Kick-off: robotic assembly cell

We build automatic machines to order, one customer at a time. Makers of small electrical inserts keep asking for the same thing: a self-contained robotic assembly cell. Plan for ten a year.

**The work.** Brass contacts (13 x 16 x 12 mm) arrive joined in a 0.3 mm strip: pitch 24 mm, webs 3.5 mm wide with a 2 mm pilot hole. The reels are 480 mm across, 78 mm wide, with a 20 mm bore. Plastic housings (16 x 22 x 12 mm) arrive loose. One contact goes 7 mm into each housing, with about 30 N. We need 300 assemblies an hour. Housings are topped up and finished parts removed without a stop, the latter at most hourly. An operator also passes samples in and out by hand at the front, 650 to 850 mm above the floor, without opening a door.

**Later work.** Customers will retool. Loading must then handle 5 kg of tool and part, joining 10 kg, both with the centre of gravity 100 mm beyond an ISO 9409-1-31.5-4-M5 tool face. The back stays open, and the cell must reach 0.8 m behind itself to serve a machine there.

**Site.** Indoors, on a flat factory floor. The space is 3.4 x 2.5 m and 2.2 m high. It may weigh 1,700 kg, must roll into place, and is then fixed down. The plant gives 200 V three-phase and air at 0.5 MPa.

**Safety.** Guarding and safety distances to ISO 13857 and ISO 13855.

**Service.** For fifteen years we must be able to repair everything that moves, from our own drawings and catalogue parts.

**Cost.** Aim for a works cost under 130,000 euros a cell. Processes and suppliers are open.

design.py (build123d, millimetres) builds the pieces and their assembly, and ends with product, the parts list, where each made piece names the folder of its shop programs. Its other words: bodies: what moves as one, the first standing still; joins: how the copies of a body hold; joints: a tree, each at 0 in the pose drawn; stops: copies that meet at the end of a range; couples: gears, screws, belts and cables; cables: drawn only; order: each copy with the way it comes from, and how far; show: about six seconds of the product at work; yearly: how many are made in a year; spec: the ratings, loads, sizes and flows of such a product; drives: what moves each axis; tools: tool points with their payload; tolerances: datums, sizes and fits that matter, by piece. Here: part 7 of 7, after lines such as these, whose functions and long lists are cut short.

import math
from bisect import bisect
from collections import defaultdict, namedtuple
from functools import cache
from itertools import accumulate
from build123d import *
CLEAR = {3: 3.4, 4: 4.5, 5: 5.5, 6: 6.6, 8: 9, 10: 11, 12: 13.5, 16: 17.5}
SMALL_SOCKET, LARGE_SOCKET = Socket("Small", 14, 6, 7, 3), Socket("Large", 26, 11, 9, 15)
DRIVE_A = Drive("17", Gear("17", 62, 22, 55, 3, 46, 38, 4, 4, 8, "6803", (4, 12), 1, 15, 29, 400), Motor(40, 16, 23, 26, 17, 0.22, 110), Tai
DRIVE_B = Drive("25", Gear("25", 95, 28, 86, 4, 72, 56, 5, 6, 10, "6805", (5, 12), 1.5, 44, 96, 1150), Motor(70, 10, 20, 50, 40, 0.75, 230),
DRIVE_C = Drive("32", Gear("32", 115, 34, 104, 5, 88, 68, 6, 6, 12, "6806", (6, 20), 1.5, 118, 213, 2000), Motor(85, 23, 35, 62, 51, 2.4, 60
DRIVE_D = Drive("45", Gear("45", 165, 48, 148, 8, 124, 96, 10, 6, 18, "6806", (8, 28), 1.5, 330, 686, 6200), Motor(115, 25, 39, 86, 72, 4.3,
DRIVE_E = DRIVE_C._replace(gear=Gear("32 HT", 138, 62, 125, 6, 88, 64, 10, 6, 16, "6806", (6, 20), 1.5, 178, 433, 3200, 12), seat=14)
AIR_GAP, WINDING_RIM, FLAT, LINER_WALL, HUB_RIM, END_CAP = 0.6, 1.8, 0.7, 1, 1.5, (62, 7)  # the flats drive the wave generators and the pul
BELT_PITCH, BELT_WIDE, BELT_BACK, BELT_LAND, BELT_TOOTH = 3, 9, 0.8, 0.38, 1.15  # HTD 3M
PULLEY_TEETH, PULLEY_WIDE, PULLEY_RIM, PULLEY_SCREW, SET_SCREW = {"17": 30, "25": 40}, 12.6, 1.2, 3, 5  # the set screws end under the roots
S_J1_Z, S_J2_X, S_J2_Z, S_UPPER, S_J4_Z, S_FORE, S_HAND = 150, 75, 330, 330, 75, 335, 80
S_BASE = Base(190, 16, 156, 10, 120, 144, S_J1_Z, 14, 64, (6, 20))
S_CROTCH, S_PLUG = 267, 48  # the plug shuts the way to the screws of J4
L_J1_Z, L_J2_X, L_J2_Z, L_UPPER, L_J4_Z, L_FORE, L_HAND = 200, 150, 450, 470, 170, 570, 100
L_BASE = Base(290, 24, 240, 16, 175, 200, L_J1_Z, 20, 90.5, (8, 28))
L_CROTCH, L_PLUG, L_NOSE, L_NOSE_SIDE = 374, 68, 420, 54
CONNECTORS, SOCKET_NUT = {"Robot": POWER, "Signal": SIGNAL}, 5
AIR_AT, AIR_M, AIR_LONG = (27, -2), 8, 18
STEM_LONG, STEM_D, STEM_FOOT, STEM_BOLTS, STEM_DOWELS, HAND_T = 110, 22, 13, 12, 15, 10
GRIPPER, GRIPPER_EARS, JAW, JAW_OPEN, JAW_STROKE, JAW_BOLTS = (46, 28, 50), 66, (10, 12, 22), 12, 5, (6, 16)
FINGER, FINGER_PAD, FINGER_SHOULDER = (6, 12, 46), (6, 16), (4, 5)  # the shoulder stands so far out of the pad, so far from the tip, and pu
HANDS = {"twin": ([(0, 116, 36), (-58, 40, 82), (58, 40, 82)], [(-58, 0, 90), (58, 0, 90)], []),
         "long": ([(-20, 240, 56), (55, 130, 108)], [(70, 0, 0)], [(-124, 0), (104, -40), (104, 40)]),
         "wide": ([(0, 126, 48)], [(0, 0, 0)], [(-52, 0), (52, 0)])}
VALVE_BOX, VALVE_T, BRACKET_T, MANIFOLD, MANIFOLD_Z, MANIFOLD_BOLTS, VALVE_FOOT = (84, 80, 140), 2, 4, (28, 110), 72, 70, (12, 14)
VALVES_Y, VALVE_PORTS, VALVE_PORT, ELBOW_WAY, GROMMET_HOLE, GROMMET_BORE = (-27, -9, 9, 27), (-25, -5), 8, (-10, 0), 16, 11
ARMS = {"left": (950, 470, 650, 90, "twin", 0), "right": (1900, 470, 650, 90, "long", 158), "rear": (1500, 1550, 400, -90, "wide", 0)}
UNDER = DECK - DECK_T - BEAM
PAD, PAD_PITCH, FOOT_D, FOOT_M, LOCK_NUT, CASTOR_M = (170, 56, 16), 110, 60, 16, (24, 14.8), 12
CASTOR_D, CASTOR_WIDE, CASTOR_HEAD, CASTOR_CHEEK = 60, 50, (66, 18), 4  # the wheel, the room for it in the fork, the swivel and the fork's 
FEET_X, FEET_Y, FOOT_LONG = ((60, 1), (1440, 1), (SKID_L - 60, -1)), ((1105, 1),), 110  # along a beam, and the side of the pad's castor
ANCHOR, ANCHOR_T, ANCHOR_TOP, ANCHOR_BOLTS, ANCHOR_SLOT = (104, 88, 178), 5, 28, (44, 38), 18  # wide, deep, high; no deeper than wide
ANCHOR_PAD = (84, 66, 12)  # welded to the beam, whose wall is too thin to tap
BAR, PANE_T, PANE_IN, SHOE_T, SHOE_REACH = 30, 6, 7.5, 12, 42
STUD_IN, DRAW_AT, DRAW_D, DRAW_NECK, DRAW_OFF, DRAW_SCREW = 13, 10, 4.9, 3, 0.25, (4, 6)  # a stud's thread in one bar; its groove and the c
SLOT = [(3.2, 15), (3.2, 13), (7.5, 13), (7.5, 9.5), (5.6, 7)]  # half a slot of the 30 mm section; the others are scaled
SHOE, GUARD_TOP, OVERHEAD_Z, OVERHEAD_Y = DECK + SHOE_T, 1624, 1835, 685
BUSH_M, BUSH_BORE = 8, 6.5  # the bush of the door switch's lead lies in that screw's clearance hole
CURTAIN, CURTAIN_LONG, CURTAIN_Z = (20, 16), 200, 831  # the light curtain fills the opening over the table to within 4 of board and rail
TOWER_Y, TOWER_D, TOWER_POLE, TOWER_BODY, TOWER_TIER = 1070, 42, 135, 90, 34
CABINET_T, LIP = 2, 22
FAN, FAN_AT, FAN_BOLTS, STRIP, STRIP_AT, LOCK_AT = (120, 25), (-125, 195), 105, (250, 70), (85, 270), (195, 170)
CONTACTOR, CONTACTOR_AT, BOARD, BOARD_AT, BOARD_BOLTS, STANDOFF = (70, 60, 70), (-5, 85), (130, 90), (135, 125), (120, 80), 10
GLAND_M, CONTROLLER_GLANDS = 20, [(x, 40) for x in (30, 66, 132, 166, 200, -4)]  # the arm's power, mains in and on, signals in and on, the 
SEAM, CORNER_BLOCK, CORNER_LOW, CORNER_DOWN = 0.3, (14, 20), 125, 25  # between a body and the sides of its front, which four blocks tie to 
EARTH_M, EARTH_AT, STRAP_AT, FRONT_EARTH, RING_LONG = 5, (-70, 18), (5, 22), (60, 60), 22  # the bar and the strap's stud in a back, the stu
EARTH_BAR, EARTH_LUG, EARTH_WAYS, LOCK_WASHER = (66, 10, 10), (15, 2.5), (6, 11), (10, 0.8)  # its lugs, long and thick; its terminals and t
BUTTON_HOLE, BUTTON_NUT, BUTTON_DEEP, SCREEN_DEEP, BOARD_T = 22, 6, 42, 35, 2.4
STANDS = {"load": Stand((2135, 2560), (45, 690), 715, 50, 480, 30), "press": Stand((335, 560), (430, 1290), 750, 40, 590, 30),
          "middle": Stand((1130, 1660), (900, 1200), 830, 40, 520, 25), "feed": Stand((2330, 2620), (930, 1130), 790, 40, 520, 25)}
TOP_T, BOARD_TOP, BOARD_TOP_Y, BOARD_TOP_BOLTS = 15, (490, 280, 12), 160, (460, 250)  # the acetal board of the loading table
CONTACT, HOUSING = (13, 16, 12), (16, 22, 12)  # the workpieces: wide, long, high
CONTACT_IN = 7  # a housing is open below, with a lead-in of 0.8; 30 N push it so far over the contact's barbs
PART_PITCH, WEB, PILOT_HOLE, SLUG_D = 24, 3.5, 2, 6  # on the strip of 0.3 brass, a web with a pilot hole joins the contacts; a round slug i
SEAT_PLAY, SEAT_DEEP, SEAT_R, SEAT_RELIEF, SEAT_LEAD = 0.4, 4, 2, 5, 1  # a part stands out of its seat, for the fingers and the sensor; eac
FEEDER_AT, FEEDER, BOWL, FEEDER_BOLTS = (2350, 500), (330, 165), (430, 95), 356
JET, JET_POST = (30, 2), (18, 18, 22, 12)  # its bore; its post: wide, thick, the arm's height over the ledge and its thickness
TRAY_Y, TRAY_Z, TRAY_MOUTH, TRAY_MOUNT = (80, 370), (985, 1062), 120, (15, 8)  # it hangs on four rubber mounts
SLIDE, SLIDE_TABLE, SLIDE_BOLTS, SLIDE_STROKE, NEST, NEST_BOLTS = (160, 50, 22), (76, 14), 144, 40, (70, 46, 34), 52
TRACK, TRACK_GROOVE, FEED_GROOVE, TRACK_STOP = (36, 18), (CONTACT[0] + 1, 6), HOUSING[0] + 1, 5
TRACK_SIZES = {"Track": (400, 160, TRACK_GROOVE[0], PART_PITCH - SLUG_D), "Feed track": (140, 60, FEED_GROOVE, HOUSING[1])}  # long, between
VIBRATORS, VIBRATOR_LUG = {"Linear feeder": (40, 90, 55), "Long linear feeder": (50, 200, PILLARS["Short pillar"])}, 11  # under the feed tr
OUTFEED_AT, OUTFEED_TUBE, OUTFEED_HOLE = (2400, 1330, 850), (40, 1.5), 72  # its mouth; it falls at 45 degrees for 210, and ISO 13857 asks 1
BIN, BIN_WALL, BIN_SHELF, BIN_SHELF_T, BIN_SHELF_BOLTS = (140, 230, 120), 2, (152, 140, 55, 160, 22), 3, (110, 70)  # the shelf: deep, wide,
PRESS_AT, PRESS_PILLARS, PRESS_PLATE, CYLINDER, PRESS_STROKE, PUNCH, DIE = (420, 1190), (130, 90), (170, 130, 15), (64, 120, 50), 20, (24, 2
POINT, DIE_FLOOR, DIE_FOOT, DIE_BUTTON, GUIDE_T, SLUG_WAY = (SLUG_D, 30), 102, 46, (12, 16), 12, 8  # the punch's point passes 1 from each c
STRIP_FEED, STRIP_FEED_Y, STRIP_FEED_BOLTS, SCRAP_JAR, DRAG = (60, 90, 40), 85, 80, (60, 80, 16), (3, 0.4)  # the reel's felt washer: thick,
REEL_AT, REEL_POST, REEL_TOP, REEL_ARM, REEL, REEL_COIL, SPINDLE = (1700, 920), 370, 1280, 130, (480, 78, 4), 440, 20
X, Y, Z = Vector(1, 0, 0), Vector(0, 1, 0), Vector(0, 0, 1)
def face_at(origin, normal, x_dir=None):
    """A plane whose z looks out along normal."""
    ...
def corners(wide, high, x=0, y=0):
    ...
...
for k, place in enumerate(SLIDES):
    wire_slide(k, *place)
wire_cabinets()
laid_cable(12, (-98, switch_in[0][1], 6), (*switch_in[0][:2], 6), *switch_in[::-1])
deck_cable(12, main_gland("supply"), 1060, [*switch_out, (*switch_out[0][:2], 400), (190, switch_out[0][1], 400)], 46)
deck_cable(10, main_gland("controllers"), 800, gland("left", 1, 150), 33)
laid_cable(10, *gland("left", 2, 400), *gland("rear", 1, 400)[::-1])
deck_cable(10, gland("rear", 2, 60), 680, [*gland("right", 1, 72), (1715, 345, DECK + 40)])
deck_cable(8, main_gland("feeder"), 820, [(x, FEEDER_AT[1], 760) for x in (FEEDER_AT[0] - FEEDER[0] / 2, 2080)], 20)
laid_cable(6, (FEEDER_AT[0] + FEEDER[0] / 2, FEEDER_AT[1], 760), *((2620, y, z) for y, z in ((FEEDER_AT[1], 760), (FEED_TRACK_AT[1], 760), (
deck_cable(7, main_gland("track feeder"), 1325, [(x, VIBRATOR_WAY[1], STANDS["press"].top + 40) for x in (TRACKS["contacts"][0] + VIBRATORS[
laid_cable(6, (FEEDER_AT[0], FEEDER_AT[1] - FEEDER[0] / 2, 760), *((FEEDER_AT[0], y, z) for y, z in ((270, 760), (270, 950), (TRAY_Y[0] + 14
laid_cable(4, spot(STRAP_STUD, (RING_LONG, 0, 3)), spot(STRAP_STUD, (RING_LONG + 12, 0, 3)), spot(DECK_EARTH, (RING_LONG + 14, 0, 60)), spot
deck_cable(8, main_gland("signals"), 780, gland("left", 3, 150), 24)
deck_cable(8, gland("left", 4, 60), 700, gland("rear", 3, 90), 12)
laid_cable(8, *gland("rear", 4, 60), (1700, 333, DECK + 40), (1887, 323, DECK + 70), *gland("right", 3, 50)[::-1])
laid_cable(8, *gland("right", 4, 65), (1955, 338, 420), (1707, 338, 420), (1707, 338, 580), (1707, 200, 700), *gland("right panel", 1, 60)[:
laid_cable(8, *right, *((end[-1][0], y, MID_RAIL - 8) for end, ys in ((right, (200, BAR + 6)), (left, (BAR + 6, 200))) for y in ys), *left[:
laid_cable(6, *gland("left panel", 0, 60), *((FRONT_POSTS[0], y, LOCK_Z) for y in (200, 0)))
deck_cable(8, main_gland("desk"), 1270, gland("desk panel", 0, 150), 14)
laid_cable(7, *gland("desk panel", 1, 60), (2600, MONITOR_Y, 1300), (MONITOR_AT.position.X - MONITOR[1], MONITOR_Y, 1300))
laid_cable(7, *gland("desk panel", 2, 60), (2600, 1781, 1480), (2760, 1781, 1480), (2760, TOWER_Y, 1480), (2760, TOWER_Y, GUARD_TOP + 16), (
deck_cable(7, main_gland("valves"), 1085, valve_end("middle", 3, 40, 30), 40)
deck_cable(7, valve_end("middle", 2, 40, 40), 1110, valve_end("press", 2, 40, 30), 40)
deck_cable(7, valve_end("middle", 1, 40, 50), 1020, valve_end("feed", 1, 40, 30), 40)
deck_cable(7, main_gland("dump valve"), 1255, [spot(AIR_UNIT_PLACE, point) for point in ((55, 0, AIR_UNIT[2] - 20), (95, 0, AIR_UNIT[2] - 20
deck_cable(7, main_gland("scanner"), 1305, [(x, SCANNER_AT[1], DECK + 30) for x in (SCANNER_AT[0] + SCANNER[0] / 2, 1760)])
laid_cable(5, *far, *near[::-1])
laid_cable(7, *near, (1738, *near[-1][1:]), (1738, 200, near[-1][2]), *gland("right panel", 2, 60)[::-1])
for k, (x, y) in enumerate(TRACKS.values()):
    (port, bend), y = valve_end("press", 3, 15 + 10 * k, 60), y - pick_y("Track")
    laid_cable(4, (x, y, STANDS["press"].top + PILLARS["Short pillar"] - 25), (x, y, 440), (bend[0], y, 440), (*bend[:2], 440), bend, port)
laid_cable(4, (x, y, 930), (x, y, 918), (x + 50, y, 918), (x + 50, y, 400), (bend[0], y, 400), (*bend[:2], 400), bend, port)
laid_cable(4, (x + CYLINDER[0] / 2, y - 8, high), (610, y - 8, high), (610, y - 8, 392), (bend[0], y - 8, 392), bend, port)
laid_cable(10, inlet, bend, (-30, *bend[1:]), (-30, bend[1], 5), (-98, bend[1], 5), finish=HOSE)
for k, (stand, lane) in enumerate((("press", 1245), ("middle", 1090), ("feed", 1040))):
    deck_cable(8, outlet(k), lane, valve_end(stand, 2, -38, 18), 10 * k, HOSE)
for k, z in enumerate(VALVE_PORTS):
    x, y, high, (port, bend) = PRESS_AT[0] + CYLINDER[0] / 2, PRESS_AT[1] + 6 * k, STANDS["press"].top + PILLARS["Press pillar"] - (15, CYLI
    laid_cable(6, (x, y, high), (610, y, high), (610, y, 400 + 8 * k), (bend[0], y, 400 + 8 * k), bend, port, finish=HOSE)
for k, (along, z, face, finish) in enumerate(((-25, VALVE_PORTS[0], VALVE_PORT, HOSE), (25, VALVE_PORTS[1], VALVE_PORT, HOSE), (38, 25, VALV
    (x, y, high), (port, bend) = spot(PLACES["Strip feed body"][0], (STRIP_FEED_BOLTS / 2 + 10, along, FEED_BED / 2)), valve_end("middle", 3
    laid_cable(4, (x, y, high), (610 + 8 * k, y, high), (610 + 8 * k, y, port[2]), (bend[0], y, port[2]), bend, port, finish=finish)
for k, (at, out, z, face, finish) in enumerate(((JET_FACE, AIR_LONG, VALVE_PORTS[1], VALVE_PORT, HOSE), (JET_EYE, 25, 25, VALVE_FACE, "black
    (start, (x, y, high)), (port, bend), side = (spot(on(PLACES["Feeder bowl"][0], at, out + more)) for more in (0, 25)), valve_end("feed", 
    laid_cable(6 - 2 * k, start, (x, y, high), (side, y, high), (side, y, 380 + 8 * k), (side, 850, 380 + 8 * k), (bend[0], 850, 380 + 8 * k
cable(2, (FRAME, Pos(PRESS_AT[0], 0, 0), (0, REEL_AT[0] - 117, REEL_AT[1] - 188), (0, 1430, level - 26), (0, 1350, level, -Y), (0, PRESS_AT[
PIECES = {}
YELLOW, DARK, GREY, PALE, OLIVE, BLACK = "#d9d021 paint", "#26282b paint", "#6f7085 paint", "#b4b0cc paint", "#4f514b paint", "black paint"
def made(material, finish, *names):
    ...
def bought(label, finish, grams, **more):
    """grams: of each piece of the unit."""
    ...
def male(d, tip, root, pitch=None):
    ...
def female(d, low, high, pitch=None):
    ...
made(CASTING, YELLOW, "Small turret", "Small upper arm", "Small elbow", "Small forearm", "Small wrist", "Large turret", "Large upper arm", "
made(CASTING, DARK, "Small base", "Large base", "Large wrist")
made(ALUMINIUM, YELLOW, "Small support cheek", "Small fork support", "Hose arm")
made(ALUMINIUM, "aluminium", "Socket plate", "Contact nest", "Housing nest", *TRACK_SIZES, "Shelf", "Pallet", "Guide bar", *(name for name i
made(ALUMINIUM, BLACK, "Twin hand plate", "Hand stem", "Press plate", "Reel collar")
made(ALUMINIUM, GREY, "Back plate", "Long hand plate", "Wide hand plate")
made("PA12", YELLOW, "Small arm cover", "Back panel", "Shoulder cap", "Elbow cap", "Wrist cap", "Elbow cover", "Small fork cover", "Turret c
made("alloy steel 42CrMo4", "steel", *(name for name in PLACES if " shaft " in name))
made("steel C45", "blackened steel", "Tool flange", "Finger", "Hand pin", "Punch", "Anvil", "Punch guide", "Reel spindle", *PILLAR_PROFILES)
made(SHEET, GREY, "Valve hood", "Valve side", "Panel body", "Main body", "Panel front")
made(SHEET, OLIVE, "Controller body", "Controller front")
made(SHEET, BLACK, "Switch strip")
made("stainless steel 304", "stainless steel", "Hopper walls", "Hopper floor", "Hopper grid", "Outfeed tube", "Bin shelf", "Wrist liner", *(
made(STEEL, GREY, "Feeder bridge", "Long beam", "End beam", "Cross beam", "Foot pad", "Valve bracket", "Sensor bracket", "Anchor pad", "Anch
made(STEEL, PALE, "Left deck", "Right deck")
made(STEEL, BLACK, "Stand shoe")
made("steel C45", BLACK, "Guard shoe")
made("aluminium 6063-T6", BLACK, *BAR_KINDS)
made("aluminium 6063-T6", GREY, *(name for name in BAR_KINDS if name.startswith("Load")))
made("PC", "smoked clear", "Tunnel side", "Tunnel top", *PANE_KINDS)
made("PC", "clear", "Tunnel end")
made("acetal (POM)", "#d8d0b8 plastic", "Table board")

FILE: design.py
made("FR4", "green", "Stop board")
for name, profile in PILLAR_PROFILES.items():
    PIECES[name]["threads"] = male(profile[2][0], profile[0][1], profile[3][1])
for name in STANDS:
    PIECES[f"{name.capitalize()} top"]["threads"] = [thread for x, y, z, m in PILLAR_TAPS if z == STANDS[name].top for thread in tapped(m, Plane((0, 0, TOP_T)), [(x - stand_middle(name)[0], y - stand_middle(name)[1])], TOP_T)]
PIECES["Foot pad"]["threads"] = [thread for m, s in ((FOOT_M, -1), (CASTOR_M, 1)) for thread in tapped(m, Plane((0, 0, PAD[2])), [(s * PAD_PITCH / 2, 0)], PAD[2])]
PIECES["Anchor pad"]["threads"] = tapped(10, Plane.XY.offset(ANCHOR_PAD[2]), corners(*ANCHOR_BOLTS), ANCHOR_PAD[2])
PIECES["Punch"]["threads"] = male(10, PUNCH_PROFILE[0][1], 2.5)

PIECES.update({name: {"bought": f"{HEADS[head][1]} M{m}x{long}"} for name, (m, long, head) in SCREWS.items()})
PIECES.update({name: {"bought": f"{standard} {name.split()[-1]}"} for start, standard in (("Set screw", "ISO4026"), ("Dowel", "ISO2338"), ("Inner ring", "BEARING"), ("Outer ring", "BEARING")) for name in PLACES if name.startswith(start)})
PIECES.update({"Lock nut": {"bought": f"ISO4032 M{FOOT_M}"}, "Sensor nut": {"bought": "ISO4035 M12x1"}, **{name: {"bought": f"ORING {name.split()[-1]}"} for name in PLACES if name.startswith("O-ring")}})
for d, long in (S_BASE.stop_pin, L_BASE.stop_pin):
    bought(f"hardened dowel pin {d} m6 x {long}, steel, ISO 8734", "steel", {f"Dowel {d}x{long}": d * d * long / 162}, material="hardened steel, 60 HRC")
bought("draw stud M6 with groove, for 30 mm section", "zinc steel", {"Joining stud": 12}, threads=male(6, -HALF - STUD_IN, 2 - HALF))
bought("short draw stud M6 with groove, for 30 mm section", "zinc steel", {"Short stud": 6}, threads=male(6, SLOT[-1][1], -SLOT[-1][1]))
bought("cone point set screw M{}x{}, ISO 4027".format(*DRAW_SCREW), "blackened steel", {"Cone screw": 0.4}, threads=male(DRAW_SCREW[0], DRAW_SCREW[0] / 2, DRAW_SCREW[1]))
bought("ribbed steel floor bracket for 30 mm section", BLACK, {"Floor bracket": 290})
bought("sheet corner block M4", "zinc steel", {"Corner block": 28}, threads=[thread for face in BLOCK_FACES for thread in tapped(4, face, [(0, 0)], CORNER_BLOCK[0])])
for name, (d, big, wide) in SEALS.items():
    bought(f"rotary shaft seal {d} x {big} x {wide}, FKM", "black rubber", {name: (big**2 - d**2) * wide / 600}, material="rubber FKM")
bought("rubber-cased end cap {} x {}, NBR".format(*END_CAP), "black rubber", {"End cap": 22}, material="rubber NBR")
bought("self-adhesive flat hose clip", "black plastic", {"Hose clip": 1})
PIECES.update({"Clinch nut": {"bought": "CLINCH M4"}, "Standoff": {"bought": f"STANDOFF M3x{CABINET_T + STANDOFF}"}, "Earth stud": {"bought": f"STUD M{EARTH_M}x12"}})
bought("crimp ring terminal M5, bare, 2.5-6 mm2", "tin", {"Ring terminal": 1.4}, material="copper")
bought(f"earth bar, {EARTH_WAYS[0]} screw terminals to 6 mm2, two lugs M{EARTH_M}", "brass", {"Earth bar": 62}, material="brass")
bought(f"hexagon nut M{EARTH_M} with captive toothed lock washer", "zinc steel", {"Earth nut": 1.6}, threads=female(EARTH_M, 0, LOCK_WASHER[1] + 4.7))
bought("aluminium spacer 12 x 5.5 x 5", "aluminium", {"Spacer": 1.2})
bought("deep groove ball bearing 6810-2RS", "steel", {"Inner ring 6810": 22, "Outer ring 6810": 30})
for drive in (DRIVE_A, DRIVE_B, DRIVE_C, DRIVE_D, DRIVE_E):
    n, g = drive.gear.name, drive.gear
    form, shares = ("hollow cup", (0.67, 0.21, 0.12)) if drive is DRIVE_E else ("flat hollow", (0.55, 0.33, 0.12))
    bought(f"strain wave reducer, {form} unit {n}, {g.rated} N m, D-bore {journal(drive) - 1} H7", "blackened steel", {f"{part} {n}": share * g.grams for part, share in zip(("Reducer housing", "Reducer output", "Wave generator"), shares)})
    PIECES[f"Reducer output {n}"]["threads"] = tapped(g.out_screw, Plane.XY, output_ring(drive), g.out_deep)
for socket in (SMALL_SOCKET, LARGE_SOCKET):
    bought(f"keyed drive socket, 12 contacts, 300 V {socket.amps} A", "black plastic", {f"{socket.name} drive socket": socket.wide / 6})
    bought(f"keyed drive plug, 12 contacts, 300 V {socket.amps} A", "black plastic", {f"{socket.name} drive plug": socket.wide / 6})
for drive in (DRIVE_A, DRIVE_B, DRIVE_C, DRIVE_D):
    n, m, t = drive.name, drive.motor, drive.tail
    bought(f"frameless servo motor {m.od} x {m.stack}, 200 V, {m.torque} N m", "copper", {f"Stator {n}": 0.72 * m.grams, f"Rotor {n}": 0.28 * m.grams})
    bought(f"spring-applied brake {t.od}, 24 V 8 W, {t.holds} N m", "steel", {f"Brake body {n}": t.od**2 * t.brake / 280, f"Brake disc {n}": t.od**2 / 200})
    bought(f"hollow absolute encoder {t.od}, 5 V, multi-turn", "black plastic", {f"Encoder head {n}": t.od * 0.6, f"Encoder disc {n}": t.od * 0.15})
for drive in (DRIVE_A, DRIVE_B):
    r = pitch_r(drive) - BELT_LAND
    bought(f"timing pulley HTD 3M, {PULLEY_TEETH[drive.name]} teeth, one flange, D-bore {journal(drive) - 1}", "aluminium", {f"Pulley {drive.name}": r * r / 12}, threads=tapped(PULLEY_SCREW, face_at((r, 0, PULLEY_WIDE / 2), X), [(0, 0)], r - flat_x(drive)))
for name in (name for name in PLACES if name.startswith("Belt") and name[-3:].isdigit()):
    bought(f"timing belt HTD {name[-3:]}-3M-{BELT_WIDE}", "black rubber", {name: int(name[-3:]) / 45}, material="rubber")
for name, d in (("Small plug", S_PLUG), ("Large plug", L_PLUG)):
    bought(f"rubber blanking plug {d}", "black rubber", {name: d / 4}, material="rubber")
bought(f"push-in rubber grommet {GROMMET_HOLE} x {GROMMET_BORE}", "black rubber", {"Grommet": 1}, material="rubber")
bought(f"push-in rubber cable bush {CLEAR[BUSH_M]} x {BUSH_BORE} x {BAR}", "black rubber", {"Cable bush": 1}, material="rubber")
for (name, c), rating in zip(CONNECTORS.items(), ("19 contacts with earth, 600 V 15 A", "16 contacts, 60 V 3 A")):
    bought(f"keyed panel socket M{c.m}, {rating}", "steel", {f"{name} socket": c.m**2 / 12}, threads=male(c.m, -12, 0, 1.5) + male(c.nose, 20, 4, 1))
    bought(f"ring nut M{c.m} x 1.5", "steel", {f"{name} socket nut": c.m / 3}, threads=female(c.m, 0, SOCKET_NUT, 1.5))
    bought(f"keyed plug M{c.m} with cord grip, {rating}", "steel", {f"{name} plug": c.m**2 / 7}, threads=female(c.nose, 8, 20, 1))
bought("push-in bulkhead fitting M8 x 1, tubes 6 and 4", "steel", {"Air fitting": 12}, threads=male(AIR_M, -6, 0, 1))
bought("air unit G1/4: lockable shut-off valve, filter regulator 0.5 MPa, three outlets with check valves, dump valve 24 V, three outlets", GREY, {"Air unit": 1400})
bought(f"safety light curtain {CURTAIN_LONG}, sender or receiver, resolution 14, no dead zone, 24 V, two channels", "black plastic", {"Light curtain": 80})
bought("safety laser scanner, 275 degrees, protective field 4 m, 24 V 7 W, two channels", "#d8b020 plastic", {"Laser scanner": 650})
bought("enclosed lockable main switch, three poles, 200 V 32 A", "#8e9098 plastic", {"Main switch": 380})
bought("encoder battery box, 3.6 V, with fuse and blocking diode", "black plastic", {"Battery box": 45})
bought("valve terminal, four bistable 5/2 valves, 16 inputs, field bus, 24 V", GREY, {"Valve manifold": 420}, threads=tapped(5, VALVE_WALL.offset(-BRACKET_T), MANIFOLD_HOLES, 12) + [thread for side in MANIFOLD_SIDES for thread in tapped(4, side, MANIFOLD_HOLES, 10)])
bought("parallel gripper, air cylinder bore 20, 42 N, two jaw switches", "#55565e paint", {"Gripper body": 190, "Gripper jaw": 22})
PIECES["Gripper jaw"]["threads"] = tapped(4, JAW_FACE, JAW_HOLES, JAW[0])
bought("levelling foot M16, 1500 kg", "blackened steel", {"Levelling foot": 380}, threads=male(FOOT_M, FOOT_LONG, 24))
bought(f"heavy stem castor {CASTOR_D} x {CASTOR_WIDE}, cast nylon wheel, M{CASTOR_M}, 600 kg", "#3a3c42 paint", {"Castor fork": 560, "Castor wheel": 220})
PIECES["Castor fork"]["threads"] = male(CASTOR_M, UNDER - PAD[2] + 14, UNDER - PAD[2])
bought("door hinge for 30 mm section", BLACK, {"Hinge fixed leaf": 45, "Hinge moving leaf": 35})
bought("door handle with coded actuator", "#c8701e plastic", {"Door handle": 240})
bought("guard locking switch, 24 V, two channels", "#1c2742 plastic", {"Door switch": 380})
for name, finish, grams in (("Tower pole", "#8e9098 plastic", 320), ("Green lamp", "#2c8a36 plastic", 40), ("Amber lamp", "#d8b020 plastic", 40), ("Red lamp", "#b82420 plastic", 40)):
    bought("signal tower, three lamps, 24 V 4 W", finish, {name: grams})
PIECES["Tower pole"]["threads"] = male(6, -22, 0)
for name, label, grams in (("Servo amplifier", "six-axis servo amplifier, 200 V, 20 A peak an axis, with braking resistor", 6500), ("Power supply", "power supply 200 V to 24 V 150 W, fused", 650), ("Robot computer", "robot computer, 24 V 25 W", 900),
                           ("Sequence controller", "safety sequence controller, 24 V 12 W, 48 inputs and outputs", 800), ("Contactor", "twin safety contactor with breaker and mirror contacts, 200 V 25 A, coils 24 V 3 W", 520), ("Input module", "remote safety input module, 24 V 3 W, with terminals", 250),
                           ("Feeder breaker", "two-pole circuit breaker, 200 V 4 A", 220), ("Touch screen", "touch screen 5 inch, 24 V 6 W", 380), ("Monitor", "industrial monitor 15 inch, 24 V 20 W", 3200)):
    bought(label, "#3c3e44 plastic", {name: grams})
bought("fan 120 x 25, 24 V 4 W", "black plastic", {"Fan frame": 110, "Fan wheel": 50})
PIECES["Fan frame"]["threads"] = tapped(4, Plane.XY, corners(FAN_BOLTS, FAN_BOLTS), FAN[1])
bought("fan guard 120", "black plastic", {"Fan guard": 35})
for name, label, finish in (("Black button", "push button 22, 24 V", "black plastic"), ("Palm button", "mushroom stop button 22, two channels", "black plastic"), ("Stop button", "emergency stop button 22, two channels", "#b82420 plastic"), ("Rotary switch", "lockable main switch 22, 200 V 25 A", "#c8701e plastic")):
    bought(label, finish, {name: 55}, threads=male(BUTTON_HOLE, -16, 0, 1))
bought("ring nut M22 x 1", "black plastic", {"Button nut": 3}, threads=female(BUTTON_HOLE, 0, BUTTON_NUT, 1))
bought("cable gland M20 x 1.5", "black plastic", {"Cable gland": 14}, threads=male(GLAND_M, -10, 0, 1.5))
bought("blanking plug M20 x 1.5", "black plastic", {"Blanking plug": 5}, threads=male(GLAND_M, -10, 0, 1.5))
bought("gland nut M20 x 1.5", "black plastic", {"Gland nut": 3}, threads=female(GLAND_M, 0, 5, 1.5))
for (name, size), carried, watts, grams in zip(VIBRATORS.items(), ("Feed track", "Track"), (15, 25), (1200, 3800)):
    bought(f"linear vibratory feeder with controller, 200 V {watts} W", "#566478 paint", {name: grams}, threads=tapped(6, Plane.XY.offset(size[2]), track_holes(carried), 14))
bought("vibratory hopper tray on rubber mounts, with level switch, 200 V 20 W", "stainless steel", {"Hopper tray": 3200}, threads=[thread for s, face in TRAY_FACES.items() for thread in tapped(4, face, [(y, -s * z) for y, z in TRAY_HOLES], TRAY_MOUNT[1])])
bought("vibratory feeder drive 330 with controller, 200 V 150 W", "#566478 paint", {"Feeder drive": 42000}, threads=female(16, FEEDER[1] - 30, FEEDER[1]))
for name, finish, grams in (("Feeder bowl", "#66727e paint", 9000), ("Feeder cone", "#4a7a44 plastic", 1500)):
    bought("feeder bowl 430, tooled for the housing with wiper, narrows and air jet", finish, {name: grams})
PIECES["Feeder bowl"]["threads"] = male(16, FEEDER[1] - 24, FEEDER[1]) + [{**thread, "pitch": 1} for face in (JET_EYE, JET_FACE) for thread in tapped(8, face, [(0, 0)], JET_POST[3])]
bought("slide table, twin air cylinders bore 16, stroke 40, two end switches", "#85869a paint", {"Slide body": 620, "Slide table": 260})
PIECES["Slide table"]["threads"] = tapped(5, Plane.XY.offset(SLIDE[2] + SLIDE_TABLE[1]), NEST_HOLES, 11)
bought("photoelectric sensor M12, 24 V", "steel", {"Part sensor": 25}, threads=male(12, -32, 0, 1))
bought("photoelectric sensor M8 with background suppression, 24 V", "steel", {"Track sensor": 12}, threads=male(8, 11, 0, 1))
bought(f"air strip feed for piloted dies, feed clamp and sprung stock clamp, cylinder bore 16, stroke {PART_PITCH}, two end switches", "#55565e paint", {"Strip feed body": 520, "Strip feed slider": 190})
bought("hardened die button {} x {}, ISO 8977".format(*DIE_BUTTON), "steel", {"Die button": 10})
bought("scrap jar 200 ml with M16 neck", "clear", {"Scrap jar": 35}, threads=male(SCRAP_JAR[2], 12, 0))
bought("parts bin {} x {} x {}".format(*BIN), "#55565e plastic", {"Parts bin": 210}, material="PP")
bought(f"felt washer 60 x {SPINDLE} x {DRAG[0]}", "grey felt", {"Drag washer": 3}, material="felt")

bought(f"air cylinder, bore 50, stroke {PRESS_STROKE}, two end switches", "#44454c paint", {"Press cylinder": 820, "Press rod": 330})
PIECES["Press cylinder"]["threads"] = tapped(6, Plane.XY, CYLINDER_HOLES, 14)
PIECES["Press rod"]["threads"] = female(10, -CYLINDER[1] - ROD_OUT, 18 - CYLINDER[1] - ROD_OUT)
for name, finish, grams in (("Reel", "#14786e plastic", 2200), ("Reel coil", "#a8a8c0 plastic", 6000)):
    bought("reel of contact strip, 480", finish, {name: grams}, prop=True)


def pose(**arms):
    """J1 to J6 of each arm named."""
    return {f"{arm} J{k + 1}": angle for arm, angles in arms.items() for k, angle in enumerate(angles)}


def strokes(word, share):
    """Every slide whose name has that word, at that share of its stroke."""
    return {j["name"]: share * sum(j["range"]) for j in JOINTS if j["type"] == "slide" and word in j["name"]}


def reach(arm, foot, facing, lift=0):
    """The angles at which the arm, its hand straight down, has its first gripper's shoulders that far over a part that stands at foot. facing: the way of the hand plate's x, in degrees."""
    (x, y, z, ahead, kind, turn), large = ARMS[arm], arm == "rear"
    j2_x, j2_z, upper, j4_z, fore, flange = (L_J2_X, L_J2_Z, L_UPPER, L_J4_Z, L_FORE, L_HAND) if large else (S_J2_X, S_J2_Z, S_UPPER, S_J4_Z, S_FORE, S_HAND)
    shoulders = flange + STEM_LONG + HAND_T + GRIPPER[2] + FINGER[2] - FINGER_SHOULDER[1]
    wrist = Vector(foot) - Vector(x, y, z + j2_z) - Vector(HANDS[kind][1][0][:2]).rotate(Axis.Z, facing) + Z * (HOUSING[2] + shoulders + lift)
    j1, out, lower = math.degrees(math.atan2(wrist.Y, wrist.X)) - ahead, math.hypot(wrist.X, wrist.Y) - j2_x, math.hypot(fore, j4_z)
    far = math.hypot(out, wrist.Z)
    j2 = math.degrees(math.atan2(out, wrist.Z) - math.acos((upper**2 + far**2 - lower**2) / (2 * upper * far)))
    j3 = math.degrees(math.acos((upper**2 + lower**2 - far**2) / (2 * upper * lower)) - math.atan2(j4_z, fore)) - 90
    return pose(**{arm: [round(angle, 2) for angle in (j1, j2, j3, 0, j2 - j3 - 90, ahead + j1 + 90 - turn - facing)]})


# The left arm takes a contact from its track to the middle station, the right arm a housing from its track to the feed station.
# The rear arm fetches the housing of the cycle before, pushes it onto the contact with its fingers' shoulders, and drops the finished part into the outfeed.
CONTACT_PICK, HOUSING_PICK = (spot(PLACES[name][0], (0, pick_y(name), TRACK[1] - TRACK_GROOVE[1])) for name in TRACK_SIZES)
MIDDLE_SEAT, FEED_SEAT = (spot(at, (0, 0, NEST[2] - SEAT_DEEP)) for at in (PLACES["Contact nest"][3], PLACES["Housing nest"][0]))
LIFT, DROP, JOINED = 40, 15, CONTACT[2] - CONTACT_IN  # the foot of a joined housing stands 1 over the nest
OVER_TRACKS, AT_TRACKS = (reach("left", CONTACT_PICK, 90, lift) | reach("right", HOUSING_PICK, 0, lift) for lift in (LIFT, 0))
OVER_PLACE, AT_PLACE = (reach("left", MIDDLE_SEAT, 90, lift) | reach("right", FEED_SEAT, 90, lift) for lift in (LIFT, 0))
OVER_PICK, AT_PICK = (front | reach("rear", FEED_SEAT, 90, lift) for front, lift in ((OVER_TRACKS, 2 * LIFT), (AT_TRACKS, 0)))
OVER_NEST, AT_NEST = (reach("rear", MIDDLE_SEAT, 0, lift) for lift in (2 * LIFT, JOINED))
OVER_SHELF, AT_OUTFEED = reach("rear", spot(PLACES["Shelf"][0]), 0, 2 * LIFT), reach("rear", OUTFEED_AT, 90, DROP)
TURNED_OVER = pose(left=(20, 0, 10, 90, -50, 100), right=(-55, 25, 40, -90, -45, -70), rear=(25, 0, -10, 90, -50, 0))
GRIP = {joint: at for arm, part in (("left", CONTACT), ("right", HOUSING), ("rear", HOUSING)) for joint, at in strokes(f"{arm} jaw", (JAW_OPEN + JAW[0] / 2 - FINGER_PAD[0] - part[0] / 2) / JAW_STROKE).items()}
FEED = {"strip feed": PART_PITCH, "reel": -round(math.degrees(2 * PART_PITCH / REEL_COIL), 1)}
SHOW = [({**OVER_TRACKS, **OVER_SHELF, "press": PRESS_STROKE, **strokes("slide", 1)}, 0.6), ({**OVER_PICK, "press": 0, **strokes("slide", 0)}, 0.6), (AT_PICK, 0.25), (GRIP, 0.15), (OVER_PICK, 0.25),
        ({**TURNED_OVER, **FEED}, 0.6), ({**OVER_PLACE, **OVER_SHELF, "strip feed": 0}, 0.6), (AT_PLACE, 0.25), ({**strokes("left jaw", 0), **strokes("right jaw", 0)}, 0.15), (OVER_PLACE, 0.25),
        (OVER_TRACKS, 0.5), (OVER_NEST, 0.3), (AT_NEST, 0.3), (OVER_NEST, 0.2), (OVER_SHELF, 0.25), (AT_OUTFEED, 0.6), (strokes("rear jaw", 0), 0.15), (OVER_SHELF, 0.6), (dict.fromkeys(OVER_PICK, 0), 0.6)]


product = {
    # The ranges are the arms' own; in the cell, their controllers' zones keep them off the guard, the stands and each other
    "name": "Robot assembly cell", "yearly": 10, "pieces": PIECES, "bodies": dict(BODIES), "joins": JOINS, "joints": JOINTS, "stops": STOPS, "couples": COUPLES, "drives": DRIVES, "tools": TOOLS,
    # Mains: 200 V three-phase and earth, from the plant's 20 A breaker through the lockable main switch outside the left wall to the main panel's breaker, then from controller to controller.
    # The bowl, the hopper's tray and the two linear feeders (1.1 A together) hang on that panel's contactor, behind a 4 A breaker of their own.
    # In each controller: lockable switch, breaker and twin contactor (25 A), six-axis amplifier (280 V link, 20 A peak an axis; the largest motor takes 15 A peak).
    # 24 V 6 A, fused, from behind each controller's switch: computer 1 A, fan 0.2 A, stop board 2.6 A with its contactor coils and brakes.
    # Each arm has a power cable (18 phases and earth) and a signal cable (six brakes of 24 V 0.35 A from the stop board, and their return; one serial bus with 5 V for the encoders; the valves' bus).
    # In the arm they run on as one harness of 34 loose ETFE cores, 1 mm2 for the largest motors, 0.5 and 0.25 mm2 for the rest; a plug at each drive takes its motor, earth, brake, encoder and 3.6 V battery.
    # An arm is mastered with its flange's pilot and pin in a fixture on the base's two dowels; dowels clock each link on its reducer.
    # The main panel's 24 V 6 A supply feeds the sequence controller and, along its bus, the panels, screens, signal tower, door switch, light curtain, scanner and valve terminals.
    # The terminals' inputs read the sensors of nests, tracks and bowl, and the end switches of slides, press, strip feed and jaws.
    # The press strikes once for each contact taken from its track, so the row never backs up to the die. The strip feed moves only while the press's upper switch is made, and the press only once the feed is back.
    # The sequence controller reads all seven stop buttons, the door switch, the curtain and the scanner; any one drops its two safe outputs, until a reset from outside.
    # Each output holds one relay of every stop board, and so one coil of its contactor; the brakes hang on both relays. They also hold the dump valve and the feeders' contactor.
    # The contactors' mirror contacts go back to the sequence controller, which takes no reset until all have dropped.
    # With a controller's key at teach, the enabling switch and stop button of the pendant in its socket stand in for the door switch, and that arm alone moves, at 250 mm/s.
    # Earth: a bar in each cabinet's body with one wire to a terminal, a stud in its front, a strap to the deck, and a core in each mains and arm cable.
    # Air: 0.5 MPa from the air unit to six valve terminals, and two tubes from a valve of its own to each cylinder: press 980 N, strip feed 100 N, slides 200 N, jaws 42 N; one tube to the bowl's jet, whose valve has its other port plugged.
    # The arms take theirs ahead of the dump valve, through check valves, and their valves stay where they are without power: a stop doesn't open a gripper.
    "cables": CABLES,
    "tolerances": {"together": [["Punch guide", "Anvil"]]},
    "order": GROUPS + CELL.steps,
    "show": [{"move": move, "seconds": seconds} for move, seconds in SHOW],
    "spec": {"grams": 1500000, "size": [None, None, GUARD_TOP + TOWER_POLE + TOWER_BODY + 3 * TOWER_TIER], "volts": 200},
}
